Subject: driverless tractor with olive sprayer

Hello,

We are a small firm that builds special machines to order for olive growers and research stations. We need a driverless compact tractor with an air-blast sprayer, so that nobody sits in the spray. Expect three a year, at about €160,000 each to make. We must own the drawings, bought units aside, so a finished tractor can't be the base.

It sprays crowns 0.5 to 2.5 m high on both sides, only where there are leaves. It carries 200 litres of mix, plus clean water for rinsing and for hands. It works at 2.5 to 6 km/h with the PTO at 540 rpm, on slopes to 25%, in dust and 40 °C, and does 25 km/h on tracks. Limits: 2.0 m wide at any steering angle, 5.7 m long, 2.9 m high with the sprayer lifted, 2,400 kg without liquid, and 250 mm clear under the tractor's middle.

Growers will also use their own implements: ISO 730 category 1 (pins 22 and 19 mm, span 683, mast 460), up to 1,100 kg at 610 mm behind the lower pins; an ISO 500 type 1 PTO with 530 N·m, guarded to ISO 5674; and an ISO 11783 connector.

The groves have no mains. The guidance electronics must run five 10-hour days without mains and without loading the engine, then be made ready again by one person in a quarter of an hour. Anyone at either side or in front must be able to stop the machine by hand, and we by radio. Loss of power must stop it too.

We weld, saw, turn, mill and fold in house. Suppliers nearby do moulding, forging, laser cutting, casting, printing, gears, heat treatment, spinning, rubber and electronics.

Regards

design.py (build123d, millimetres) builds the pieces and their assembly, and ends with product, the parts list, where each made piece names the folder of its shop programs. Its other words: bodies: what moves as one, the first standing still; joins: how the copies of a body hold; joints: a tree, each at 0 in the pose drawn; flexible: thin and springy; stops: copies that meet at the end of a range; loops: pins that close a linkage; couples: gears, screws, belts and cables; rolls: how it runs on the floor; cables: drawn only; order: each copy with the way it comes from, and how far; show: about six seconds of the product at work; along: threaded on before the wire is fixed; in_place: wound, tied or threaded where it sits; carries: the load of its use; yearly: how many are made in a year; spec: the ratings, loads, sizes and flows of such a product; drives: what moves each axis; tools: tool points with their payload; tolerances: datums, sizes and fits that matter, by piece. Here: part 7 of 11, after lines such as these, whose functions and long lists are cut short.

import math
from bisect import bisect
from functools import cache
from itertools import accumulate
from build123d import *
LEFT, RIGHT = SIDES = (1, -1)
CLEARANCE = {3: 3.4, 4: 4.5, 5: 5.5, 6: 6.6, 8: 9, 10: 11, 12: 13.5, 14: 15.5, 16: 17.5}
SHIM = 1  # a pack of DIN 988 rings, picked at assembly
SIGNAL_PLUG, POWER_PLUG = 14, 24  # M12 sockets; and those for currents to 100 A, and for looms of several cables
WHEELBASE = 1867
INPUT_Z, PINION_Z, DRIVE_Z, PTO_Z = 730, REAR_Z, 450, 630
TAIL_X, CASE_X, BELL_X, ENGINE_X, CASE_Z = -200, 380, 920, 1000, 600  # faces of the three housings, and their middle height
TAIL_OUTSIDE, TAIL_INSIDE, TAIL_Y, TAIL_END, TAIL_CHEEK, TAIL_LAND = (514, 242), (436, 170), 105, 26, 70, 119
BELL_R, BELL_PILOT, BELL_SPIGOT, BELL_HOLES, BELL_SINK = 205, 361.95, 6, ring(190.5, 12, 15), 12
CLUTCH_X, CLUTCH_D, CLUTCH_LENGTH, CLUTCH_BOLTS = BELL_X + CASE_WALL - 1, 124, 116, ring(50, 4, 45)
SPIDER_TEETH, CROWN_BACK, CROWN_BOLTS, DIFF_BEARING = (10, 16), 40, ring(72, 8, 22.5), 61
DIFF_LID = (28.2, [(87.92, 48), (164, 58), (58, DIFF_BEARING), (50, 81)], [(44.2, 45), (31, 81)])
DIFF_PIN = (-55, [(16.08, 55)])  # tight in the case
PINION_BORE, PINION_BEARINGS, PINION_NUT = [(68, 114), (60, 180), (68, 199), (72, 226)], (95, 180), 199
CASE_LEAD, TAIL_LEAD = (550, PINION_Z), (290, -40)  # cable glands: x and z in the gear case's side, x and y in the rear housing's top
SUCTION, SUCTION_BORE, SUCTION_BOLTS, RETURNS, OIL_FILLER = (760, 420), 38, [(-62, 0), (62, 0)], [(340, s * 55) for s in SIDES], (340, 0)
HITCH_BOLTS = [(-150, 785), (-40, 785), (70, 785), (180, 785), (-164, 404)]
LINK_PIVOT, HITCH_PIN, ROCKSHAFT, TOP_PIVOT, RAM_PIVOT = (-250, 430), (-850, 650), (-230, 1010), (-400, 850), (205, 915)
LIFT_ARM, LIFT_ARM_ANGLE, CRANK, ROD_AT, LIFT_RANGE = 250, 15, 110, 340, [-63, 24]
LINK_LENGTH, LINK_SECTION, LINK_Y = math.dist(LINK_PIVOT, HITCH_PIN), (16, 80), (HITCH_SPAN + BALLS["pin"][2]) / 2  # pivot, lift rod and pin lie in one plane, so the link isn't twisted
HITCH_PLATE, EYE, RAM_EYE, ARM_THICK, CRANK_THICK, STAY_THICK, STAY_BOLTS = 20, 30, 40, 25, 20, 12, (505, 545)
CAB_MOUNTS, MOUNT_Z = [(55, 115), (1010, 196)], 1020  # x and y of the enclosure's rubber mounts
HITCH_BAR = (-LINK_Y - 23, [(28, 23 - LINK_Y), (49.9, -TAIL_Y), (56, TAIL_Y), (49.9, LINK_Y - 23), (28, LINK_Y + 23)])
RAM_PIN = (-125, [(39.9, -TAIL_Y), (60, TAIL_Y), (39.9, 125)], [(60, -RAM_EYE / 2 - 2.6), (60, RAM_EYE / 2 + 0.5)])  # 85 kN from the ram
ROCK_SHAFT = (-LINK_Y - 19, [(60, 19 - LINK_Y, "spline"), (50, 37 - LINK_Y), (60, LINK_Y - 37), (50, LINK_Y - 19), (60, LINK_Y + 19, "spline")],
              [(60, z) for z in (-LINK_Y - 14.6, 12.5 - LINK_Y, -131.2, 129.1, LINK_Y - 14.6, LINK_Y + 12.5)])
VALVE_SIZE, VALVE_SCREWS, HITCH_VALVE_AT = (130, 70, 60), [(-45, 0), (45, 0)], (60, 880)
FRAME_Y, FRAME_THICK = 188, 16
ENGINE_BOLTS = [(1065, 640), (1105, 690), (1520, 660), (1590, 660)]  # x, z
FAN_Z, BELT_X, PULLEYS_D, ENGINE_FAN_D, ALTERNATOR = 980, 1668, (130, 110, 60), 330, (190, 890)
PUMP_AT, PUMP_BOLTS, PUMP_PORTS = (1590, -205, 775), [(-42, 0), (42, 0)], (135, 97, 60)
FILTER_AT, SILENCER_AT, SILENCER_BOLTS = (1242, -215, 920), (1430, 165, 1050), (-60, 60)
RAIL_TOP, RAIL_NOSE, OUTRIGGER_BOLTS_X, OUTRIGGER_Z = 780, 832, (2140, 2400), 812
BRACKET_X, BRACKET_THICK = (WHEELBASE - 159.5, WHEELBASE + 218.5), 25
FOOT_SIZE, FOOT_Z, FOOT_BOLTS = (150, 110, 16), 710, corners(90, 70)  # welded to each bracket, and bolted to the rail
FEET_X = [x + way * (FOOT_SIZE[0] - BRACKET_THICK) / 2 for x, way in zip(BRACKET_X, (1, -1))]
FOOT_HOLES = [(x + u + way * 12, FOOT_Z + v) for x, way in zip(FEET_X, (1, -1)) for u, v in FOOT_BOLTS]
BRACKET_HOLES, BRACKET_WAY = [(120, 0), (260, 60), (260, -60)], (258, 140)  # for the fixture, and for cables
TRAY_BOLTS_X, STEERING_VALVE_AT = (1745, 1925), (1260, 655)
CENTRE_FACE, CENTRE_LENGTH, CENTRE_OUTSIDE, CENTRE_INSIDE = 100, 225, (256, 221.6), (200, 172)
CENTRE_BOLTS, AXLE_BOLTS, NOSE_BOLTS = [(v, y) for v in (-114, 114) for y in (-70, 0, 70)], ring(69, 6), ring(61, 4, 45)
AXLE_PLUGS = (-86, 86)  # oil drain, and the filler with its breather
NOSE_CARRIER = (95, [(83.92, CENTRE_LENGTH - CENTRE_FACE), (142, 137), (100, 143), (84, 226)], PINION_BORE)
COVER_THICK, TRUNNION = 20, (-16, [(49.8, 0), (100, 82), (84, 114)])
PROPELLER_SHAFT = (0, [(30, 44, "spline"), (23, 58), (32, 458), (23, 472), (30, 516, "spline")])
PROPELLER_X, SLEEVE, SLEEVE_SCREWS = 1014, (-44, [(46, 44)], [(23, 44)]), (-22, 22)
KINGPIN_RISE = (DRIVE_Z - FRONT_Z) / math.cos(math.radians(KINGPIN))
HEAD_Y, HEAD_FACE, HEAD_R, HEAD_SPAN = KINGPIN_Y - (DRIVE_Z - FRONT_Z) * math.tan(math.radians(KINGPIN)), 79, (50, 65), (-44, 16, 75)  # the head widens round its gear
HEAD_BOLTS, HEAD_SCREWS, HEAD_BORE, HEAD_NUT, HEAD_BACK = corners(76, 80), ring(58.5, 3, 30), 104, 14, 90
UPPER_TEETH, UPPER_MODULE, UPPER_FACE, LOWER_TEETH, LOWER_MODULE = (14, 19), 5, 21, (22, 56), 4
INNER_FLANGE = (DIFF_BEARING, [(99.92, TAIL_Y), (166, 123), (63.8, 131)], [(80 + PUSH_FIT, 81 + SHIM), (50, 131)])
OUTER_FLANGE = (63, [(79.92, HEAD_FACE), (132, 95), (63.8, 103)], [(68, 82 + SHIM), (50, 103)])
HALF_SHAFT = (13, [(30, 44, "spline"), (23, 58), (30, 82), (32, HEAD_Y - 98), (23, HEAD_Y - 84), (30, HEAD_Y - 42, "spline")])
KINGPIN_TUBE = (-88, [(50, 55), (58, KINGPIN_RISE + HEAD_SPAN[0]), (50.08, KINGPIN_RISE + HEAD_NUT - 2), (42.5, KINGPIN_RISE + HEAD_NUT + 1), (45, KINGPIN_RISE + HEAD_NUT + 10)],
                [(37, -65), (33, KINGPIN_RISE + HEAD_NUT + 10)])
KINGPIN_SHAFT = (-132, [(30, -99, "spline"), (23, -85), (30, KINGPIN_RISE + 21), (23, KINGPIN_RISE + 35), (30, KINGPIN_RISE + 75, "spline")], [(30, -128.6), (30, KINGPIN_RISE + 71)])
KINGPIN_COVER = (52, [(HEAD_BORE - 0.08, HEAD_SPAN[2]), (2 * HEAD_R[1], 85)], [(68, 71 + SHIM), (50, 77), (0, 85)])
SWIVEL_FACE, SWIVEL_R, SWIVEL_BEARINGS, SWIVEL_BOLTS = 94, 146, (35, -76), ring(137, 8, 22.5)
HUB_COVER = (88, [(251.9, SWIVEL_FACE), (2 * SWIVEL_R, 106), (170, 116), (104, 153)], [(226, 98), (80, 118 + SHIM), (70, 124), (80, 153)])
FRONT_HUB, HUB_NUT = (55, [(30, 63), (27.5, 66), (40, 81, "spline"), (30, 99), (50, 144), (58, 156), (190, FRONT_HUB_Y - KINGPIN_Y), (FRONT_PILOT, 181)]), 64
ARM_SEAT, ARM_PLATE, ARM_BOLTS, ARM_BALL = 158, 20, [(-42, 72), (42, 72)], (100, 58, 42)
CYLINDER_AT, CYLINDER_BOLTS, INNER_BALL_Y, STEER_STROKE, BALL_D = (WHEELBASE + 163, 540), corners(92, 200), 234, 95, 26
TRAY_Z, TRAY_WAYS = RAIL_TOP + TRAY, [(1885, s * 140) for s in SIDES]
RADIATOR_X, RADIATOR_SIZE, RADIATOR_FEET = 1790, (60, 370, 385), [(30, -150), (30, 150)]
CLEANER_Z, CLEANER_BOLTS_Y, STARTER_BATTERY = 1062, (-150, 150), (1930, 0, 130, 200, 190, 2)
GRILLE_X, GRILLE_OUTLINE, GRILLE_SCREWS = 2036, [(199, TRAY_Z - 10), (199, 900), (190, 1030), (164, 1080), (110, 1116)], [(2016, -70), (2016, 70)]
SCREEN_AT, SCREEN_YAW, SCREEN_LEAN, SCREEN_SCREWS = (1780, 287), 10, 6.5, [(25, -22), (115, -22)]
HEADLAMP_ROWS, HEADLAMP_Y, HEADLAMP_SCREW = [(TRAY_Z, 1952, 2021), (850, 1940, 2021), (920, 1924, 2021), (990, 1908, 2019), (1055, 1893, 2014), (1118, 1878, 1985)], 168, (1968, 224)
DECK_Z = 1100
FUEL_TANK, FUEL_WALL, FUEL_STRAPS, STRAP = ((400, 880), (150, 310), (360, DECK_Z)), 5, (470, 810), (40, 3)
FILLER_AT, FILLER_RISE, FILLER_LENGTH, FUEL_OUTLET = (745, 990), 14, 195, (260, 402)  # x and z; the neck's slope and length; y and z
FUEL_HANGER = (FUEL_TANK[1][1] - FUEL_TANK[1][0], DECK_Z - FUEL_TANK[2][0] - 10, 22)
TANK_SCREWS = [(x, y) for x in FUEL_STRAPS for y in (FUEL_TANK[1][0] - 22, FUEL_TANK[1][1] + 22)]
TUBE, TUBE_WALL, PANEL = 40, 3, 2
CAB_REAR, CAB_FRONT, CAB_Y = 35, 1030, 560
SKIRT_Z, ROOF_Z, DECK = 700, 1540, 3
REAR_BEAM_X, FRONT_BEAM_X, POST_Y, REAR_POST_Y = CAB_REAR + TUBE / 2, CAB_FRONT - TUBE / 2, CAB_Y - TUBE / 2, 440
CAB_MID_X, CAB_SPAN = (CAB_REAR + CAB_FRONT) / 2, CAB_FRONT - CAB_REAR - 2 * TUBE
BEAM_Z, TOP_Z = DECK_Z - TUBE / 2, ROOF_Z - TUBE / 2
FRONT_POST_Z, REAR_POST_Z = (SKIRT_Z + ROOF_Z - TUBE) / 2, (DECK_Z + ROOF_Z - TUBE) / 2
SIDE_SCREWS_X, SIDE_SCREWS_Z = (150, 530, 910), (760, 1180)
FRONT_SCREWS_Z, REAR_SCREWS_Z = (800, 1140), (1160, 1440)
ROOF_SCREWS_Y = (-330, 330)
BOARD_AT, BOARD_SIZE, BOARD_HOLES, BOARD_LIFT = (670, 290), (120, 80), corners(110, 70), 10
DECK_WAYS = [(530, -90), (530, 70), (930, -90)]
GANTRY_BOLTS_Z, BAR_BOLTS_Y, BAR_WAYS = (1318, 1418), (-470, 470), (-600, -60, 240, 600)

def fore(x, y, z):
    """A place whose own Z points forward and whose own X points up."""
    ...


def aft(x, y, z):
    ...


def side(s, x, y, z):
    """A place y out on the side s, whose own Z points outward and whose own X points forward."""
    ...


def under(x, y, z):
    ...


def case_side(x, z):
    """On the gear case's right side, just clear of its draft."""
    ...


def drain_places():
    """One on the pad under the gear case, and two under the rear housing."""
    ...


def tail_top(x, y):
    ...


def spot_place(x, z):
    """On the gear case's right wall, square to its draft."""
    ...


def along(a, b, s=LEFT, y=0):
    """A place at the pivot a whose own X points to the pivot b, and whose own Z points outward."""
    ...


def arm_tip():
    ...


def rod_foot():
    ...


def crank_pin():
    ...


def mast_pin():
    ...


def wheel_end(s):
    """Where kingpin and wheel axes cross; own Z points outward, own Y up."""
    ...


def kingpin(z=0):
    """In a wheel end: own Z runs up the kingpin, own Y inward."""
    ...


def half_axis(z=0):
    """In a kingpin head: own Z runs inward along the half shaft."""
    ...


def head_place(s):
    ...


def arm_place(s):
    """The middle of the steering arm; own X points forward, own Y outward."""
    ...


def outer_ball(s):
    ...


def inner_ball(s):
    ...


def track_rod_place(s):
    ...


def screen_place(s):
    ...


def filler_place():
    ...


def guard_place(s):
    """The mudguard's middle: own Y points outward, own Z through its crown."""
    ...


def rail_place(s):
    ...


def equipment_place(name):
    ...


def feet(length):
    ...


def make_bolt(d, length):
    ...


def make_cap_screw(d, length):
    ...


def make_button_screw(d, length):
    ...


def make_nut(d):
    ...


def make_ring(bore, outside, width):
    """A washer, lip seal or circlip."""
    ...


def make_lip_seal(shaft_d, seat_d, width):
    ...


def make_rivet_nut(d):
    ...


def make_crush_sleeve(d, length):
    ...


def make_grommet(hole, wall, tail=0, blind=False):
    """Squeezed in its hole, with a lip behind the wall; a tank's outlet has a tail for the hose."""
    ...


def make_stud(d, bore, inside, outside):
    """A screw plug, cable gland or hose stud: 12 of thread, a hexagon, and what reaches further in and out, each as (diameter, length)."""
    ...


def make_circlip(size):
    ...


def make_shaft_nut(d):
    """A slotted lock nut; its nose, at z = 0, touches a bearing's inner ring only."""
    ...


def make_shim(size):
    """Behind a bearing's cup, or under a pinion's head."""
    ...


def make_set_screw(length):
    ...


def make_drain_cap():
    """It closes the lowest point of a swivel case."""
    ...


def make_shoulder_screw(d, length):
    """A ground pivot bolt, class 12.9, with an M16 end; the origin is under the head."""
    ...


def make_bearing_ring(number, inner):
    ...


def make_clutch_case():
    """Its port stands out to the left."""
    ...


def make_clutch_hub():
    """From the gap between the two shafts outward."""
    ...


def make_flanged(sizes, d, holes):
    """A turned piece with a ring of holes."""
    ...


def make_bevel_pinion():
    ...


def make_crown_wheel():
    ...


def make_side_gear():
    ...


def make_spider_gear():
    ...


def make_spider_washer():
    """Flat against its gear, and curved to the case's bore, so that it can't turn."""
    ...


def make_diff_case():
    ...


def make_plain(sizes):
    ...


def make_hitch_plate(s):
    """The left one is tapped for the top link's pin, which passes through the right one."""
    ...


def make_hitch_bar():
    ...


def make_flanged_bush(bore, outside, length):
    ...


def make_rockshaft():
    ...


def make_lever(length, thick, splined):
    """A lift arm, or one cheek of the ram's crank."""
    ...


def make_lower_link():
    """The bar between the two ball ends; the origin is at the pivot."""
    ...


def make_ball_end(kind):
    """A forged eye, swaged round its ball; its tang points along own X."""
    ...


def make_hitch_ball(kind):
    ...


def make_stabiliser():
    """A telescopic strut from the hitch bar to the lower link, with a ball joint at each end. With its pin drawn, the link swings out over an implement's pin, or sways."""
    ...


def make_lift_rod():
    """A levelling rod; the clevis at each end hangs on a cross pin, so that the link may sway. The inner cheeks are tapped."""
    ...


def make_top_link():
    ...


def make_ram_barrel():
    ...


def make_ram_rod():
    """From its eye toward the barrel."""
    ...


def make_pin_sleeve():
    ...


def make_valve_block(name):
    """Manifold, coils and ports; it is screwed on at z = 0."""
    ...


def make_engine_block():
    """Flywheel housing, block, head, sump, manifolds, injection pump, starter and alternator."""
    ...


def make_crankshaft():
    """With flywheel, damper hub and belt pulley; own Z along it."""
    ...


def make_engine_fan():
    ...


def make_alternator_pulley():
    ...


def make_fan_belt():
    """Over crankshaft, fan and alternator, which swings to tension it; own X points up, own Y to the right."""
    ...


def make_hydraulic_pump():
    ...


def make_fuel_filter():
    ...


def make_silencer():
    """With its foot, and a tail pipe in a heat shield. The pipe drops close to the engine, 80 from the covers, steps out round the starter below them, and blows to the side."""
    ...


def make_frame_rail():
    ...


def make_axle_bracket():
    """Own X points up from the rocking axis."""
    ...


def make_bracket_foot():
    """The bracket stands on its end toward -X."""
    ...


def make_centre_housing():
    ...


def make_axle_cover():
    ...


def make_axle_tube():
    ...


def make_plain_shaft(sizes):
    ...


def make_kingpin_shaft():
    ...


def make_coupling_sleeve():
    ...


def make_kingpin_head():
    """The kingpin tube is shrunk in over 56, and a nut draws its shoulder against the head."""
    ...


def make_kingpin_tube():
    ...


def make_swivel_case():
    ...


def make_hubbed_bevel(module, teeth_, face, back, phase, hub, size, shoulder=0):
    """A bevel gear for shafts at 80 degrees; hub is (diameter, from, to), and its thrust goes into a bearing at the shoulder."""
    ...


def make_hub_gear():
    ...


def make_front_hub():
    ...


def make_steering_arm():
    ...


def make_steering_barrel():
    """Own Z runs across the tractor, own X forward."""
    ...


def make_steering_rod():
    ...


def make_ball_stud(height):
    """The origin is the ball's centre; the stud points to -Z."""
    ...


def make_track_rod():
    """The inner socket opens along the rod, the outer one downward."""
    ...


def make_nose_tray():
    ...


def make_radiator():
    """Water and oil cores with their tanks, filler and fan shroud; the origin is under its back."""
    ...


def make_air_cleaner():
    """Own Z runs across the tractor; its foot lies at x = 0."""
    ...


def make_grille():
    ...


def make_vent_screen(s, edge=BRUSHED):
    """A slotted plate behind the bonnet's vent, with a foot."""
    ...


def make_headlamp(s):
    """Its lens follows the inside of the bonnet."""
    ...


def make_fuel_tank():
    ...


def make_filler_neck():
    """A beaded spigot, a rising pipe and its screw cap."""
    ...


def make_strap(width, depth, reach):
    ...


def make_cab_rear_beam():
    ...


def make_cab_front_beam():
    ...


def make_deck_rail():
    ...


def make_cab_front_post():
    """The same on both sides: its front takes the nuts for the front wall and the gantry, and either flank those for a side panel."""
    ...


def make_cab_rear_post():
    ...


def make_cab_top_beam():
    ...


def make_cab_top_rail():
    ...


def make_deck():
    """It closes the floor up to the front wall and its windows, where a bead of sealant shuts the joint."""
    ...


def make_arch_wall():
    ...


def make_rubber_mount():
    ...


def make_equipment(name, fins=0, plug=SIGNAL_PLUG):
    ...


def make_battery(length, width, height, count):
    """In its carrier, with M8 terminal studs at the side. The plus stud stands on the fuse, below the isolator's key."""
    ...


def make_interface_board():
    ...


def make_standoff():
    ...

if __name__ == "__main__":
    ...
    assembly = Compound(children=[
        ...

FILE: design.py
        *[spot_place(*SUCTION) * Pos(*b, 10) * make_bolt(8, 20) for b in SUCTION_BOLTS],  # Bolt M8x20
        case_side(*CASE_LEAD) * make_stud(20, 7.2, (0, 0), (22, 24)),  # Cable gland-1
        *[tail_top(*spot) * make_stud(18, 9, (12.04, 30), (15, 24)) for spot in RETURNS],  # Hose stud
        tail_top(*TAIL_LEAD) * make_stud(20, 7.2, (0, 0), (22, 24)),  # Cable gland-2
        tail_top(*OIL_FILLER) * make_stud(24, 0, (0, 0), (36, 40)),  # Filler breather-1
        *[plug * make_stud(12, 0, (0, 0), (0, 0)) for plug in drain_places()],  # Oil plug
        # Hitch
        Pos(0, LEFT * (TAIL_Y + HITCH_PLATE / 2), 0) * make_hitch_plate(LEFT),  # Left hitch plate-1
        side(LEFT, ROCKSHAFT[0], TAIL_Y + HITCH_PLATE, ROCKSHAFT[1]) * make_flanged_bush(60, 68, HITCH_PLATE),  # Bush 60-1
        side(LEFT, HITCH_VALVE_AT[0], TAIL_Y + HITCH_PLATE, HITCH_VALVE_AT[1]) * make_valve_block("transmission"),  # Transmission valve-1
        *[side(RIGHT, HITCH_VALVE_AT[0] + x, -TAIL_Y, HITCH_VALVE_AT[1]) * make_bolt(8, 35) for x, _ in VALVE_SCREWS],  # Bolt M8x35
        along(ROCKSHAFT, arm_tip()) * make_rockshaft(),  # Rockshaft-1
        *[along(ROCKSHAFT, crank_pin(), s, (EYE + CRANK_THICK + 1) / 2) * make_lever(CRANK, CRANK_THICK, False) for s in SIDES],  # Ram crank
        along(RAM_PIVOT, crank_pin()) * make_ram_barrel(),  # Ram barrel-1
        along(crank_pin(), RAM_PIVOT) * make_ram_rod(),  # Ram rod-1
        side(RIGHT, crank_pin()[0], EYE / 2 + CRANK_THICK + 0.5, crank_pin()[1]) * make_shoulder_screw(25, 71),  # Pivot screw 25x71-1
        side(LEFT, crank_pin()[0], EYE / 2 + CRANK_THICK + 0.5, crank_pin()[1]) * make_nut(16),  # Nut M16-1
        side(LEFT, RAM_PIVOT[0], 0, RAM_PIVOT[1]) * make_plain_shaft(RAM_PIN),  # Ram pin-1
        side(LEFT, RAM_PIVOT[0], 0, RAM_PIVOT[1]) * Pos(0, 0, RAM_PIN[2][0][1]) * make_circlip(60),  # Circlip 60-3
        side(LEFT, RAM_PIVOT[0], 0, RAM_PIVOT[1]) * Pos(0, 0, RAM_PIN[2][1][1]) * make_circlip(60),  # Circlip 60-4
        side(LEFT, LINK_PIVOT[0], 0, LINK_PIVOT[1]) * make_hitch_bar(),  # Hitch bar-1
        Pos(0, RIGHT * (TAIL_Y + HITCH_PLATE / 2), 0) * make_hitch_plate(RIGHT),  # Right hitch plate-1
        side(RIGHT, ROCKSHAFT[0], TAIL_Y + HITCH_PLATE, ROCKSHAFT[1]) * make_flanged_bush(60, 68, HITCH_PLATE),  # Bush 60-2
        side(RIGHT, HITCH_VALVE_AT[0], TAIL_Y + HITCH_PLATE, HITCH_VALVE_AT[1]) * make_valve_block("hitch"),  # Hitch valve-1
        *[side(LEFT, HITCH_VALVE_AT[0] + x, -TAIL_Y, HITCH_VALVE_AT[1]) * make_bolt(8, 35) for x, _ in VALVE_SCREWS],  # Bolt M8x35
        *[side(s, x, TAIL_Y + HITCH_PLATE, z) * make_bolt(16, 40) for s in SIDES for x, z in HITCH_BOLTS],  # Bolt M16x40
        along(TOP_PIVOT, mast_pin()) * make_top_link(),  # Top link-1
        *[side(s, TOP_PIVOT[0], EYE / 2 + 0.5, TOP_PIVOT[1]) * make_pin_sleeve() for s in SIDES],  # Pin sleeve
        side(RIGHT, TOP_PIVOT[0], TAIL_Y + HITCH_PLATE, TOP_PIVOT[1]) * make_shoulder_screw(25, 230),  # Pivot screw 25x230-1
        along(ROCKSHAFT, arm_tip()) * Pos(0, 0, ROCK_SHAFT[2][3][1]) * make_circlip(60),  # Circlip 60-5
        along(ROCKSHAFT, arm_tip()) * Pos(0, 0, ROCK_SHAFT[2][4][1]) * make_circlip(60),  # Circlip 60-6
        along(LINK_PIVOT, HITCH_PIN, LEFT, LINK_Y) * make_lower_link(),  # Lower link-1
        along(LINK_PIVOT, HITCH_PIN, LEFT, LINK_Y) * make_ball_end("pivot"),  # Pivot ball end-1
        along(LINK_PIVOT, HITCH_PIN, LEFT, LINK_Y) * make_hitch_ball("pivot"),  # Pivot ball-1
        along(HITCH_PIN, LINK_PIVOT, LEFT, LINK_Y) * make_ball_end("pin"),  # Hitch ball end-1
        along(HITCH_PIN, LINK_PIVOT, LEFT, LINK_Y) * make_hitch_ball("pin"),  # Hitch ball-1
        along(arm_tip(), rod_foot(), LEFT, LINK_Y) * make_lift_rod(),  # Lift rod-1
        along(ROCKSHAFT, arm_tip(), LEFT, LINK_Y) * make_lever(LIFT_ARM, ARM_THICK, True),  # Lift arm-1
        *[side(LEFT, x, LINK_Y + 27, z) * make_shoulder_screw(20, 40) for x, z in (arm_tip(), rod_foot())],  # Pivot screw 20x40
        along(LINK_PIVOT, HITCH_PIN, LEFT) * make_stabiliser(),  # Stabiliser-1
        *[along(LINK_PIVOT, HITCH_PIN, LEFT) * under(x, 0, LINK_Y - LINK_SECTION[0] / 2 - STAY_THICK) * make_bolt(12, 25) for x in STAY_BOLTS],  # Bolt M12x25
        along(ROCKSHAFT, arm_tip()) * Pos(0, 0, ROCK_SHAFT[2][5][1]) * make_circlip(60),  # Circlip 60-7
        side(LEFT, LINK_PIVOT[0], HITCH_BAR[1][-1][1], LINK_PIVOT[1]) * make_ring(CLEARANCE[16], 84, 8),  # Hub washer-3
        side(LEFT, LINK_PIVOT[0], HITCH_BAR[1][-1][1] + 8, LINK_PIVOT[1]) * make_bolt(16, 30),  # Bolt M16x30-1
        along(ROCKSHAFT, arm_tip()) * Pos(0, 0, ROCK_SHAFT[2][2][1]) * make_circlip(60),  # Circlip 60-8
        along(ROCKSHAFT, arm_tip()) * Pos(0, 0, ROCK_SHAFT[2][1][1]) * make_circlip(60),  # Circlip 60-9
        along(LINK_PIVOT, HITCH_PIN, RIGHT, LINK_Y) * make_lower_link(),  # Lower link-2
        along(LINK_PIVOT, HITCH_PIN, RIGHT, LINK_Y) * make_ball_end("pivot"),  # Pivot ball end-2
        along(LINK_PIVOT, HITCH_PIN, RIGHT, LINK_Y) * make_hitch_ball("pivot"),  # Pivot ball-2
        along(HITCH_PIN, LINK_PIVOT, RIGHT, LINK_Y) * make_ball_end("pin"),  # Hitch ball end-2
        along(HITCH_PIN, LINK_PIVOT, RIGHT, LINK_Y) * make_hitch_ball("pin"),  # Hitch ball-2
        along(arm_tip(), rod_foot(), RIGHT, LINK_Y) * make_lift_rod(),  # Lift rod-2
        along(ROCKSHAFT, arm_tip(), RIGHT, LINK_Y) * make_lever(LIFT_ARM, ARM_THICK, True),  # Lift arm-2
        *[side(RIGHT, x, LINK_Y + 27, z) * make_shoulder_screw(20, 40) for x, z in (arm_tip(), rod_foot())],  # Pivot screw 20x40
        along(LINK_PIVOT, HITCH_PIN, RIGHT) * make_stabiliser(),  # Stabiliser-2
        *[along(LINK_PIVOT, HITCH_PIN, RIGHT) * under(x, 0, LINK_Y - LINK_SECTION[0] / 2 - STAY_THICK) * make_bolt(12, 25) for x in STAY_BOLTS],  # Bolt M12x25
        along(ROCKSHAFT, arm_tip()) * Pos(0, 0, ROCK_SHAFT[2][0][1]) * make_circlip(60),  # Circlip 60-10
        side(RIGHT, LINK_PIVOT[0], HITCH_BAR[1][-1][1], LINK_PIVOT[1]) * make_ring(CLEARANCE[16], 84, 8),  # Hub washer-4
        side(RIGHT, LINK_PIVOT[0], HITCH_BAR[1][-1][1] + 8, LINK_PIVOT[1]) * make_bolt(16, 30),  # Bolt M16x30-2
        # Engine
        Pos(ENGINE_X, 0, INPUT_Z) * make_engine_block(),  # Engine block-1
        fore(ENGINE_X, 0, INPUT_Z) * make_crankshaft(),  # Crankshaft-1
        fore(BELT_X, 0, FAN_Z) * make_engine_fan(),  # Engine fan-1
        fore(BELT_X, *ALTERNATOR) * make_alternator_pulley(),  # Alternator pulley-1
        fore(BELT_X, 0, INPUT_Z) * make_fan_belt(),  # Fan belt-1
        aft(*PUMP_AT) * make_hydraulic_pump(),  # Hydraulic pump-1
        *[aft(*PUMP_AT) * Pos(*b, 14) * make_cap_screw(10, 35) for b in PUMP_BOLTS],  # Cap screw M10x35
        under(*FILTER_AT) * make_fuel_filter(),  # Fuel filter-1
        Pos(SILENCER_AT) * make_silencer(),  # Silencer-1
        *[Pos(SILENCER_AT) * Pos(x, -84, 14) * make_bolt(8, 30) for x in SILENCER_BOLTS],  # Bolt M8x30
        *[aft(BELL_X + BELL_SINK, 0, INPUT_Z) * Pos(b) * make_cap_screw(10, 90) for b in BELL_HOLES],  # Cap screw M10x90
        # Front frame
        Pos(0, FRAME_Y + FRAME_THICK / 2, 0) * make_frame_rail(),  # Frame rail-1

        Pos(0, -FRAME_Y - FRAME_THICK / 2, 0) * make_frame_rail(),  # Frame rail-2
        side(RIGHT, STEERING_VALVE_AT[0], FRAME_Y + FRAME_THICK, STEERING_VALVE_AT[1]) * make_valve_block("steering"),  # Steering valve-1
        *[side(LEFT, STEERING_VALVE_AT[0] + x, -FRAME_Y, STEERING_VALVE_AT[1]) * make_bolt(8, 30) for x, _ in VALVE_SCREWS],  # Bolt M8x30
        *[side(s, x, FRAME_Y + FRAME_THICK, z) * make_bolt(14, 40) for s in SIDES for x, z in ENGINE_BOLTS],  # Bolt M14x40
        fore(CLUTCH_X, 0, DRIVE_Z) * make_clutch_case(),  # Front drive clutch case-1
        aft(PROPELLER_X - 1, 0, DRIVE_Z) * make_clutch_hub(),  # Front drive clutch hub-1
        fore(PROPELLER_X - 1, 0, DRIVE_Z) * make_clutch_hub(),  # Front drive clutch hub-2
        *[fore(CLUTCH_X + CLUTCH_LENGTH, 0, DRIVE_Z) * Pos(b) * make_bolt(8, 130) for b in CLUTCH_BOLTS],  # Bolt M8x130
        fore(PROPELLER_X, 0, DRIVE_Z) * make_plain_shaft(PROPELLER_SHAFT),  # Propeller shaft-1
        fore(PROPELLER_X + PROPELLER_SHAFT[1][-1][1] + 1, 0, DRIVE_Z) * Rot(0, 0, 180) * make_coupling_sleeve(),  # Coupling sleeve-1
        # Front axle
        aft(WHEELBASE + CENTRE_FACE, 0, DRIVE_Z) * make_centre_housing(),  # Centre housing-1
        aft(WHEELBASE + CENTRE_FACE - CENTRE_LENGTH, 0, DRIVE_Z + AXLE_PLUGS[0]) * make_stud(12, 0, (0, 0), (0, 0)),  # Oil plug-7
        aft(WHEELBASE + CENTRE_FACE - CENTRE_LENGTH, 0, DRIVE_Z + AXLE_PLUGS[1]) * make_stud(12, 0, (0, 0), (14, 14)),  # Axle breather-1
        side(RIGHT, WHEELBASE, 0, DRIVE_Z) * make_diff_case(),  # Diff case-2
        side(RIGHT, WHEELBASE, 0, DRIVE_Z) * make_crown_wheel(),  # Crown wheel-2
        side(RIGHT, WHEELBASE, 0, DRIVE_Z) * Rot(180, 0, 0) * make_side_gear(),  # Side gear-3
        *[side(RIGHT, WHEELBASE, 0, DRIVE_Z) * place * make_spider_gear() for place in (fore(0, 0, 0), aft(0, 0, 0))],  # Spider gear
        *[side(RIGHT, WHEELBASE, 0, DRIVE_Z) * place * make_spider_washer() for place in (fore(0, 0, 0), aft(0, 0, 0))],  # Spider washer
        side(RIGHT, WHEELBASE, 0, DRIVE_Z) * fore(0, 0, 0) * make_plain(DIFF_PIN),  # Diff pin-2
        side(RIGHT, WHEELBASE, 0, DRIVE_Z) * make_side_gear(),  # Side gear-4
        side(RIGHT, WHEELBASE, 0, DRIVE_Z) * make_flanged(DIFF_LID, CLEARANCE[10], CROWN_BOLTS),  # Diff lid-2
        *[side(RIGHT, WHEELBASE, 0, DRIVE_Z) * Pos(*b, 58) * make_bolt(10, 30) for b in CROWN_BOLTS],  # Bolt M10x30
        side(RIGHT, WHEELBASE, 0, DRIVE_Z) * Rot(180, 0, 0) * Pos(0, 0, DIFF_BEARING) * make_bearing_ring(32010, False),  # Bearing 32010 outer-5
        side(RIGHT, WHEELBASE, 0, DRIVE_Z) * Rot(180, 0, 0) * Pos(0, 0, DIFF_BEARING) * make_bearing_ring(32010, True),  # Bearing 32010 inner-5
        side(RIGHT, WHEELBASE, 0, DRIVE_Z) * Pos(0, 0, DIFF_BEARING) * make_bearing_ring(32010, False),  # Bearing 32010 outer-6
        side(RIGHT, WHEELBASE, 0, DRIVE_Z) * Pos(0, 0, DIFF_BEARING) * make_bearing_ring(32010, True),  # Bearing 32010 inner-6
        *[side(s, WHEELBASE, 81, DRIVE_Z) * make_shim(80) for s in SIDES],  # Shim 80
        side(LEFT, WHEELBASE, 0, DRIVE_Z) * Pos(0, 0, INNER_FLANGE[1][1][1]) * make_axle_tube(),  # Axle tube-1
        side(LEFT, WHEELBASE, 0, DRIVE_Z) * make_flanged(INNER_FLANGE, CLEARANCE[12], AXLE_BOLTS),  # Inner axle flange-1
        head_place(LEFT) * half_axis() * make_flanged(OUTER_FLANGE, CLEARANCE[10], HEAD_BOLTS),  # Outer axle flange-1
        *[side(LEFT, WHEELBASE, 0, DRIVE_Z) * Pos(*b, INNER_FLANGE[1][1][1]) * make_bolt(12, 35) for b in AXLE_BOLTS],  # Bolt M12x35
        side(LEFT, WHEELBASE, 0, DRIVE_Z) * make_plain_shaft(HALF_SHAFT),  # Half shaft-1
        head_place(LEFT) * half_axis(82) * make_shim(68),  # Shim 68-1
        head_place(LEFT) * half_axis(OUTER_FLANGE[0]) * make_bearing_ring(32008, False),  # Bearing 32008 outer-3
        head_place(LEFT) * half_axis(OUTER_FLANGE[0]) * make_bearing_ring(32008, True),  # Bearing 32008 inner-3
        head_place(LEFT) * half_axis() * make_hubbed_bevel(UPPER_MODULE, UPPER_TEETH, UPPER_FACE, 59, 270, (40, 58, 82), 30, OUTER_FLANGE[0]),  # Half shaft gear-1
        wheel_end(LEFT) * make_swivel_case(),  # Swivel case-1
        wheel_end(LEFT) * kingpin(SWIVEL_BEARINGS[0]) * make_bearing_ring(32010, False),  # Bearing 32010 outer-7
        wheel_end(LEFT) * kingpin(SWIVEL_BEARINGS[0]) * make_bearing_ring(32010, True),  # Bearing 32010 inner-7
        wheel_end(LEFT) * kingpin(SWIVEL_BEARINGS[1]) * make_bearing_ring(32010, False),  # Bearing 32010 outer-8
        wheel_end(LEFT) * kingpin(SWIVEL_BEARINGS[1]) * make_bearing_ring(32010, True),  # Bearing 32010 inner-8
        head_place(LEFT) * make_kingpin_head(),  # Kingpin head-1
        wheel_end(LEFT) * kingpin() * make_kingpin_tube(),  # Kingpin tube-1
        head_place(LEFT) * Pos(0, 0, HEAD_NUT) * make_shaft_nut(45),  # Shaft nut M45-1
        wheel_end(LEFT) * kingpin(KINGPIN_TUBE[2][0][1] - 20) * make_ring(30.05, 37.04, 20),  # Needle bearing-1
        wheel_end(LEFT) * kingpin(KINGPIN_RISE + HEAD_SPAN[0] - 3) * make_ring(57.4, 92, 3),  # Swivel seal-1
        wheel_end(LEFT) * kingpin() * under(0, 0, SWIVEL_BEARINGS[1]) * make_shaft_nut(50),  # Shaft nut M50-1
        wheel_end(LEFT) * kingpin() * make_kingpin_shaft(),  # Kingpin shaft-1
        head_place(LEFT) * make_hubbed_bevel(UPPER_MODULE, UPPER_TEETH[::-1], UPPER_FACE, 50, 90 + 180 / UPPER_TEETH[1], (40, 49, 71), 30, KINGPIN_COVER[0]),  # Kingpin gear-1
        wheel_end(LEFT) * kingpin(KINGPIN_SHAFT[2][1][1]) * make_circlip(30),  # Circlip 30-3
        head_place(LEFT) * make_flanged(KINGPIN_COVER, CLEARANCE[6], HEAD_SCREWS),  # Kingpin cover-1
        head_place(LEFT) * Pos(0, 0, 71) * make_shim(68),  # Shim 68-2
        head_place(LEFT) * Pos(0, 0, KINGPIN_COVER[0]) * make_bearing_ring(32008, False),  # Bearing 32008 outer-4
        head_place(LEFT) * Pos(0, 0, KINGPIN_COVER[0]) * make_bearing_ring(32008, True),  # Bearing 32008 inner-4
        *[head_place(LEFT) * Pos(*h, KINGPIN_COVER[1][1][1]) * make_cap_screw(6, 20) for h in HEAD_SCREWS],  # Cap screw M6x20
        wheel_end(LEFT) * kingpin() * Rot(180, 0, 0) * make_hubbed_bevel(LOWER_MODULE, LOWER_TEETH, 26, 127, 90, (38, 100, 106), 30),  # Hub pinion-1
        wheel_end(LEFT) * kingpin(KINGPIN_SHAFT[2][0][1] + 0.1) * make_circlip(30),  # Circlip 30-4
        wheel_end(LEFT) * kingpin(-142) * Rot(180, 0, 0) * make_drain_cap(),  # End cap 110-1
        wheel_end(LEFT) * kingpin(-154) * Rot(180, 0, 0) * make_stud(12, 0, (0, 0), (0, 0)),  # Oil plug-8
        wheel_end(LEFT) * make_flanged(HUB_COVER, CLEARANCE[8], SWIVEL_BOLTS),  # Hub cover-1
        wheel_end(LEFT) * Pos(0, 0, 118) * make_shim(80),  # Shim 80-5
        wheel_end(LEFT) * Pos(0, 0, 98) * make_bearing_ring(32010, False),  # Bearing 32010 outer-9
        wheel_end(LEFT) * Pos(0, 0, 98) * make_bearing_ring(32010, True),  # Bearing 32010 inner-9
        wheel_end(LEFT) * Pos(0, 0, 124) * make_bearing_ring(32010, False),  # Bearing 32010 outer-10
        wheel_end(LEFT) * Pos(0, 0, 124) * make_bearing_ring(32010, True),  # Bearing 32010 inner-10
        wheel_end(LEFT) * Pos(0, 0, 145) * make_lip_seal(58, 80, 8),  # Seal 58x80-2
        wheel_end(LEFT) * make_front_hub(),  # Front hub-1
        wheel_end(LEFT) * make_hub_gear(),  # Hub gear-1
        wheel_end(LEFT) * under(0, 0, HUB_NUT) * make_shaft_nut(30),  # Shaft nut M30-1
        *[wheel_end(LEFT) * Pos(*b, HUB_COVER[1][1][1]) * make_bolt(8, 25) for b in SWIVEL_BOLTS],  # Bolt M8x25
        arm_place(LEFT) * make_steering_arm(),  # Steering arm-1
        *[wheel_end(LEFT) * side(LEFT, x, ARM_SEAT + ARM_PLATE, z) * make_bolt(16, 40) for x, z in ARM_BOLTS],  # Bolt M16x40
        *[head_place(LEFT) * half_axis(OUTER_FLANGE[1][1][1]) * Pos(b) * make_bolt(10, 30) for b in HEAD_BOLTS],  # Bolt M10x30
        side(RIGHT, WHEELBASE, 0, DRIVE_Z) * Pos(0, 0, INNER_FLANGE[1][1][1]) * make_axle_tube(),  # Axle tube-2
        side(RIGHT, WHEELBASE, 0, DRIVE_Z) * make_flanged(INNER_FLANGE, CLEARANCE[12], AXLE_BOLTS),  # Inner axle flange-2
        head_place(RIGHT) * half_axis() * make_flanged(OUTER_FLANGE, CLEARANCE[10], HEAD_BOLTS),  # Outer axle flange-2
        *[side(RIGHT, WHEELBASE, 0, DRIVE_Z) * Pos(*b, INNER_FLANGE[1][1][1]) * make_bolt(12, 35) for b in AXLE_BOLTS],  # Bolt M12x35
        side(RIGHT, WHEELBASE, 0, DRIVE_Z) * make_plain_shaft(HALF_SHAFT),  # Half shaft-2
        head_place(RIGHT) * half_axis(82) * make_shim(68),  # Shim 68-3
        head_place(RIGHT) * half_axis(OUTER_FLANGE[0]) * make_bearing_ring(32008, False),  # Bearing 32008 outer-5
        head_place(RIGHT) * half_axis(OUTER_FLANGE[0]) * make_bearing_ring(32008, True),  # Bearing 32008 inner-5
        head_place(RIGHT) * half_axis() * make_hubbed_bevel(UPPER_MODULE, UPPER_TEETH, UPPER_FACE, 59, 270, (40, 58, 82), 30, OUTER_FLANGE[0]),  # Half shaft gear-2
        wheel_end(RIGHT) * make_swivel_case(),  # Swivel case-2
        wheel_end(RIGHT) * kingpin(SWIVEL_BEARINGS[0]) * make_bearing_ring(32010, False),  # Bearing 32010 outer-11
        wheel_end(RIGHT) * kingpin(SWIVEL_BEARINGS[0]) * make_bearing_ring(32010, True),  # Bearing 32010 inner-11
        wheel_end(RIGHT) * kingpin(SWIVEL_BEARINGS[1]) * make_bearing_ring(32010, False),  # Bearing 32010 outer-12
        wheel_end(RIGHT) * kingpin(SWIVEL_BEARINGS[1]) * make_bearing_ring(32010, True),  # Bearing 32010 inner-12
        head_place(RIGHT) * make_kingpin_head(),  # Kingpin head-2
        wheel_end(RIGHT) * kingpin() * make_kingpin_tube(),  # Kingpin tube-2
        head_place(RIGHT) * Pos(0, 0, HEAD_NUT) * make_shaft_nut(45),  # Shaft nut M45-2
        wheel_end(RIGHT) * kingpin(KINGPIN_TUBE[2][0][1] - 20) * make_ring(30.05, 37.04, 20),  # Needle bearing-2
        wheel_end(RIGHT) * kingpin(KINGPIN_RISE + HEAD_SPAN[0] - 3) * make_ring(57.4, 92, 3),  # Swivel seal-2
        wheel_end(RIGHT) * kingpin() * under(0, 0, SWIVEL_BEARINGS[1]) * make_shaft_nut(50),  # Shaft nut M50-2
        wheel_end(RIGHT) * kingpin() * make_kingpin_shaft(),  # Kingpin shaft-2
        head_place(RIGHT) * make_hubbed_bevel(UPPER_MODULE, UPPER_TEETH[::-1], UPPER_FACE, 50, 90 + 180 / UPPER_TEETH[1], (40, 49, 71), 30, KINGPIN_COVER[0]),  # Kingpin gear-2
        wheel_end(RIGHT) * kingpin(KINGPIN_SHAFT[2][1][1]) * make_circlip(30),  # Circlip 30-5
        head_place(RIGHT) * make_flanged(KINGPIN_COVER, CLEARANCE[6], HEAD_SCREWS),  # Kingpin cover-2
        head_place(RIGHT) * Pos(0, 0, 71) * make_shim(68),  # Shim 68-4
        head_place(RIGHT) * Pos(0, 0, KINGPIN_COVER[0]) * make_bearing_ring(32008, False),  # Bearing 32008 outer-6
        head_place(RIGHT) * Pos(0, 0, KINGPIN_COVER[0]) * make_bearing_ring(32008, True),  # Bearing 32008 inner-6
        *[head_place(RIGHT) * Pos(*h, KINGPIN_COVER[1][1][1]) * make_cap_screw(6, 20) for h in HEAD_SCREWS],  # Cap screw M6x20
        wheel_end(RIGHT) * kingpin() * Rot(180, 0, 0) * make_hubbed_bevel(LOWER_MODULE, LOWER_TEETH, 26, 127, 90, (38, 100, 106), 30),  # Hub pinion-2
        wheel_end(RIGHT) * kingpin(KINGPIN_SHAFT[2][0][1] + 0.1) * make_circlip(30),  # Circlip 30-6
        wheel_end(RIGHT) * kingpin(-142) * Rot(180, 0, 0) * make_drain_cap(),  # End cap 110-2
        wheel_end(RIGHT) * kingpin(-154) * Rot(180, 0, 0) * make_stud(12, 0, (0, 0), (0, 0)),  # Oil plug-9
        wheel_end(RIGHT) * make_flanged(HUB_COVER, CLEARANCE[8], SWIVEL_BOLTS),  # Hub cover-2
        wheel_end(RIGHT) * Pos(0, 0, 118) * make_shim(80),  # Shim 80-6
        wheel_end(RIGHT) * Pos(0, 0, 98) * make_bearing_ring(32010, False),  # Bearing 32010 outer-13
        wheel_end(RIGHT) * Pos(0, 0, 98) * make_bearing_ring(32010, True),  # Bearing 32010 inner-13
        wheel_end(RIGHT) * Pos(0, 0, 124) * make_bearing_ring(32010, False),  # Bearing 32010 outer-14
        wheel_end(RIGHT) * Pos(0, 0, 124) * make_bearing_ring(32010, True),  # Bearing 32010 inner-14
        wheel_end(RIGHT) * Pos(0, 0, 145) * make_lip_seal(58, 80, 8),  # Seal 58x80-3
        wheel_end(RIGHT) * make_front_hub(),  # Front hub-2
        wheel_end(RIGHT) * make_hub_gear(),  # Hub gear-2
        wheel_end(RIGHT) * under(0, 0, HUB_NUT) * make_shaft_nut(30),  # Shaft nut M30-2
        *[wheel_end(RIGHT) * Pos(*b, HUB_COVER[1][1][1]) * make_bolt(8, 25) for b in SWIVEL_BOLTS],  # Bolt M8x25
        arm_place(RIGHT) * make_steering_arm(),  # Steering arm-2
        *[wheel_end(RIGHT) * side(LEFT, x, ARM_SEAT + ARM_PLATE, z) * make_bolt(16, 40) for x, z in ARM_BOLTS],  # Bolt M16x40
        *[head_place(RIGHT) * half_axis(OUTER_FLANGE[1][1][1]) * Pos(b) * make_bolt(10, 30) for b in HEAD_BOLTS],  # Bolt M10x30
        aft(WHEELBASE, 0, DRIVE_Z) * make_flanged(NOSE_CARRIER, CLEARANCE[8], NOSE_BOLTS),  # Nose carrier-1
        aft(WHEELBASE, 0, DRIVE_Z) * Pos(0, 0, PINION_BEARINGS[0]) * make_bearing_ring(32008, False),  # Bearing 32008 outer-7
        aft(WHEELBASE, 0, DRIVE_Z) * Pos(0, 0, PINION_BEARINGS[0]) * make_bearing_ring(32008, True),  # Bearing 32008 inner-7
        aft(WHEELBASE, 0, DRIVE_Z) * make_bevel_pinion(),  # Bevel pinion-2
        aft(WHEELBASE, 0, DRIVE_Z) * Pos(0, 0, PINION_BEARINGS[1]) * make_bearing_ring(32008, False),  # Bearing 32008 outer-8
        aft(WHEELBASE, 0, DRIVE_Z) * Pos(0, 0, PINION_BEARINGS[1]) * make_bearing_ring(32008, True),  # Bearing 32008 inner-8
        aft(WHEELBASE, 0, DRIVE_Z) * Pos(0, 0, PINION_NUT) * make_shaft_nut(40),  # Shaft nut M40-3
        aft(WHEELBASE, 0, DRIVE_Z) * Pos(0, 0, PINION_BEARINGS[0] - SHIM) * make_shim(40),  # Shim 40-2
        aft(WHEELBASE, 0, DRIVE_Z) * Pos(0, 0, 217) * make_lip_seal(35, 72, 8),  # Seal 35x72-2
        *[aft(WHEELBASE, 0, DRIVE_Z) * Pos(*b, NOSE_CARRIER[1][1][1]) * make_bolt(8, 30) for b in NOSE_BOLTS],  # Bolt M8x30
        fore(WHEELBASE + CENTRE_FACE, 0, DRIVE_Z) * make_axle_cover(),  # Axle cover-1
        fore(WHEELBASE + CENTRE_FACE + COVER_THICK, 0, DRIVE_Z) * make_plain(TRUNNION),  # Trunnion-1
        *[fore(WHEELBASE + CENTRE_FACE + COVER_THICK, 0, DRIVE_Z) * Pos(b) * make_bolt(10, 40) for b in CENTRE_BOLTS],  # Bolt M10x40
        side(LEFT, CYLINDER_AT[0], 0, CYLINDER_AT[1]) * make_steering_barrel(),  # Steering barrel-1
        side(LEFT, CYLINDER_AT[0], 0, CYLINDER_AT[1]) * make_steering_rod(),  # Steering rod-1
        inner_ball(LEFT) * make_ball_stud(22),  # Inner ball stud-1
        track_rod_place(LEFT) * make_track_rod(),  # Track rod-1
        outer_ball(LEFT) * make_ball_stud(ARM_BALL[2] - ARM_PLATE),  # Outer ball stud-1
        inner_ball(RIGHT) * make_ball_stud(22),  # Inner ball stud-2
        track_rod_place(RIGHT) * make_track_rod(),  # Track rod-2
        outer_ball(RIGHT) * make_ball_stud(ARM_BALL[2] - ARM_PLATE),  # Outer ball stud-2
        *[fore(CYLINDER_AT[0] + 38, y, CYLINDER_AT[1] + v) * make_cap_screw(10, 90) for v, y in CYLINDER_BOLTS],  # Cap screw M10x90
        fore(BRACKET_X[0], 0, DRIVE_Z) * make_axle_bracket(),  # Axle bracket-1
        *[side(s, FEET_X[0], FRAME_Y - FOOT_SIZE[2] / 2, FOOT_Z) * make_bracket_foot() for s in SIDES],  # Bracket foot
        fore(BRACKET_X[0], 0, DRIVE_Z) * Pos(0, 0, BRACKET_THICK / 2) * make_flanged_bush(84, 92, BRACKET_THICK),  # Bush 84-1
        *[fore(BRACKET_X[0], 0, DRIVE_Z) * Pos(BRACKET_WAY[0], s * BRACKET_WAY[1], BRACKET_THICK / 2) * make_grommet(36, 25) for s in SIDES],  # Grommet 36x25
        aft(BRACKET_X[1], 0, DRIVE_Z) * make_axle_bracket(),  # Axle bracket-2
        *[side(s, FEET_X[1], FRAME_Y - FOOT_SIZE[2] / 2, FOOT_Z) * Rot(0, 0, 180) * make_bracket_foot() for s in SIDES],  # Bracket foot
        aft(BRACKET_X[1], 0, DRIVE_Z) * Pos(0, 0, BRACKET_THICK / 2) * make_flanged_bush(84, 92, BRACKET_THICK),  # Bush 84-2
        *[aft(BRACKET_X[1], 0, DRIVE_Z) * Pos(BRACKET_WAY[0], s * BRACKET_WAY[1], BRACKET_THICK / 2) * make_grommet(36, 25) for s in SIDES],  # Grommet 36x25
        *[side(s, x, FRAME_Y + FRAME_THICK, z) * make_bolt(14, 30) for s in SIDES for x, z in FOOT_HOLES],  # Bolt M14x30
        *[under(PROPELLER_X + PROPELLER_SHAFT[1][-1][1] + 1 + z, 0, DRIVE_Z - 23) * make_set_screw(8) for z in SLEEVE_SCREWS],  # Set screw
        # Radiator and lamps
        Pos(0, 0, RAIL_TOP) * make_nose_tray(),  # Nose tray-1
        *[screen_place(s) * Pos(x, s * y) * make_rivet_nut(6) for s in SIDES for x, y in SCREEN_SCREWS],  # Rivet nut M6
        *[Pos(*g, TRAY_Z) * make_rivet_nut(6) for g in GRILLE_SCREWS],  # Rivet nut M6
        *[Pos(*w, TRAY_Z) * make_grommet(36, 4) for w in TRAY_WAYS],  # Grommet 36x4
        screen_place(LEFT) * make_vent_screen(LEFT),  # Left vent screen-1
        *[screen_place(LEFT) * Pos(x, LEFT * y, 2) * make_button_screw(6, 12) for x, y in SCREEN_SCREWS],  # Button screw M6x12
        screen_place(RIGHT) * make_vent_screen(RIGHT),  # Right vent screen-1
        *[screen_place(RIGHT) * Pos(x, RIGHT * y, 2) * make_button_screw(6, 12) for x, y in SCREEN_SCREWS],  # Button screw M6x12
        make_grille(),  # Grille-1
        *[Pos(*g, TRAY_Z + 2) * make_button_screw(6, 12) for g in GRILLE_SCREWS],  # Button screw M6x12
        Pos(RADIATOR_X, 0, TRAY_Z) * make_radiator(),  # Radiator-1
        *[under(RADIATOR_X + x, y, RAIL_TOP) * make_bolt(8, 20) for x, y in RADIATOR_FEET],  # Bolt M8x20
        Pos(*STARTER_BATTERY[:2], TRAY_Z) * make_battery(*STARTER_BATTERY[2:]),  # Starter battery-1
        *[Pos(*STARTER_BATTERY[:2], RAIL_TOP) * f * make_bolt(6, 16) for f in feet(STARTER_BATTERY[2])],  # Bolt M6x16
        side(LEFT, RADIATOR_X + RADIATOR_SIZE[0], 0, CLEANER_Z) * make_air_cleaner(),  # Air cleaner-1
        *[fore(RADIATOR_X + RADIATOR_SIZE[0] + 6, y, CLEANER_Z) * make_bolt(8, 20) for y in CLEANER_BOLTS_Y],  # Bolt M8x20
        *[Pos(x, s * (FRAME_Y + FRAME_THICK / 2), TRAY_Z) * make_bolt(8, 20) for x in TRAY_BOLTS_X for s in SIDES],  # Bolt M8x20
        make_headlamp(LEFT),  # Left headlamp-1
        under(HEADLAMP_SCREW[0], LEFT * HEADLAMP_SCREW[1], RAIL_TOP) * make_bolt(6, 16),  # Bolt M6x16-3
        make_headlamp(RIGHT),  # Right headlamp-1
        under(HEADLAMP_SCREW[0], RIGHT * HEADLAMP_SCREW[1], RAIL_TOP) * make_bolt(6, 16),  # Bolt M6x16-4
        # Enclosure
        *[Pos(x, s * y, MOUNT_Z) * make_rubber_mount() for x, y in CAB_MOUNTS for s in SIDES],  # Rubber mount
        side(LEFT, REAR_BEAM_X, 0, BEAM_Z) * make_cab_rear_beam(),  # Cab rear beam-1
        *[rail_place(s) * make_deck_rail() for s in SIDES],  # Deck rail
        side(LEFT, FRONT_BEAM_X, 0, BEAM_Z) * make_cab_front_beam(),  # Cab front beam-1
        *[Pos(FRONT_BEAM_X, s * POST_Y, FRONT_POST_Z) * make_cab_front_post() for s in SIDES],  # Cab front post
        *[Pos(x, s * y, DECK_Z) * Pos(0, 0, -TUBE) * make_crush_sleeve(10, TUBE) for x, y in CAB_MOUNTS for s in SIDES],  # Crush sleeve M10x40
        *[Pos(REAR_BEAM_X, s * REAR_POST_Y, REAR_POST_Z) * make_cab_rear_post() for s in SIDES],  # Cab rear post
        Pos(0, 0, DECK_Z) * make_deck(),  # Deck-1
        guard_place(LEFT) * make_arch_wall(),  # Arch wall-1
        guard_place(RIGHT) * make_arch_wall(),  # Arch wall-2
        *[side(LEFT, x, 0, TOP_Z) * make_cab_top_beam() for x in (REAR_BEAM_X, FRONT_BEAM_X)],  # Cab top beam
        *[fore(CAB_MID_X, s * POST_Y, TOP_Z) * make_cab_top_rail() for s in SIDES],  # Cab top rail
        *[side(s, FRONT_BEAM_X, CAB_Y, z) * make_rivet_nut(6) for s in SIDES for z in SIDE_SCREWS_Z],  # Rivet nut M6
        *[fore(CAB_FRONT, s * POST_Y, z) * make_rivet_nut(6) for s in SIDES for z in (*FRONT_SCREWS_Z, *GANTRY_BOLTS_Z)],  # Rivet nut M6
        *[aft(CAB_REAR, s * REAR_POST_Y, z) * make_rivet_nut(6) for s in SIDES for z in REAR_SCREWS_Z],  # Rivet nut M6
        *[Pos(x, y, ROOF_Z) * make_rivet_nut(6) for x in (REAR_BEAM_X, FRONT_BEAM_X) for y in ROOF_SCREWS_Y],  # Rivet nut M6
        *[side(s, x, CAB_Y, TOP_Z) * make_rivet_nut(6) for s in SIDES for x in SIDE_SCREWS_X],  # Rivet nut M6
        *[Pos(*w, DECK_Z + DECK) * make_grommet(50, 3) for w in DECK_WAYS],  # Grommet 50x3
        *[Pos(*BOARD_AT, DECK_Z) * Pos(h) * make_standoff() for h in BOARD_HOLES],  # Standoff
        Pos(*BOARD_AT, DECK_Z + DECK + BOARD_LIFT) * make_interface_board(),  # Interface board-1
        *[Pos(*BOARD_AT, DECK_Z + DECK + BOARD_LIFT + 1.6) * Pos(h) * make_cap_screw(3, 8) for h in BOARD_HOLES],  # Cap screw M3x8
        make_fuel_tank(),  # Fuel tank-1
        filler_place() * make_grommet(50, 5),  # Grommet 50x5-1
        fore(FUEL_TANK[0][1], *FUEL_OUTLET) * make_grommet(12, 5, 20),  # Tank outlet 12x5-1
        filler_place() * make_filler_neck(),  # Filler neck-1
        *[Pos(x, sum(FUEL_TANK[1]) / 2, DECK_Z) * make_strap(*FUEL_HANGER) for x in FUEL_STRAPS],  # Fuel tank strap
        *[under(*p, DECK_Z - STRAP[1]) * make_bolt(6, 16) for p in TANK_SCREWS],  # Bolt M6x16
        *[Pos(*p, DECK_Z + DECK) * make_nut(6) for p in TANK_SCREWS],  # Nut M6
        equipment_place("computer") * make_equipment("computer", 7),  # Guidance computer-1
        equipment_place("vehicle") * make_equipment("vehicle", 9, POWER_PLUG),  # Vehicle controller-1
        equipment_place("receiver") * make_equipment("receiver", 0),  # Satellite receiver-1
        equipment_place("safety") * make_equipment("safety", 0),  # Safety controller-1
        equipment_place("fuses") * make_equipment("fuses", 0, POWER_PLUG),  # Fuse box-1
        equipment_place("charger") * make_equipment("charger", 7, POWER_PLUG),  # Charge controller-1
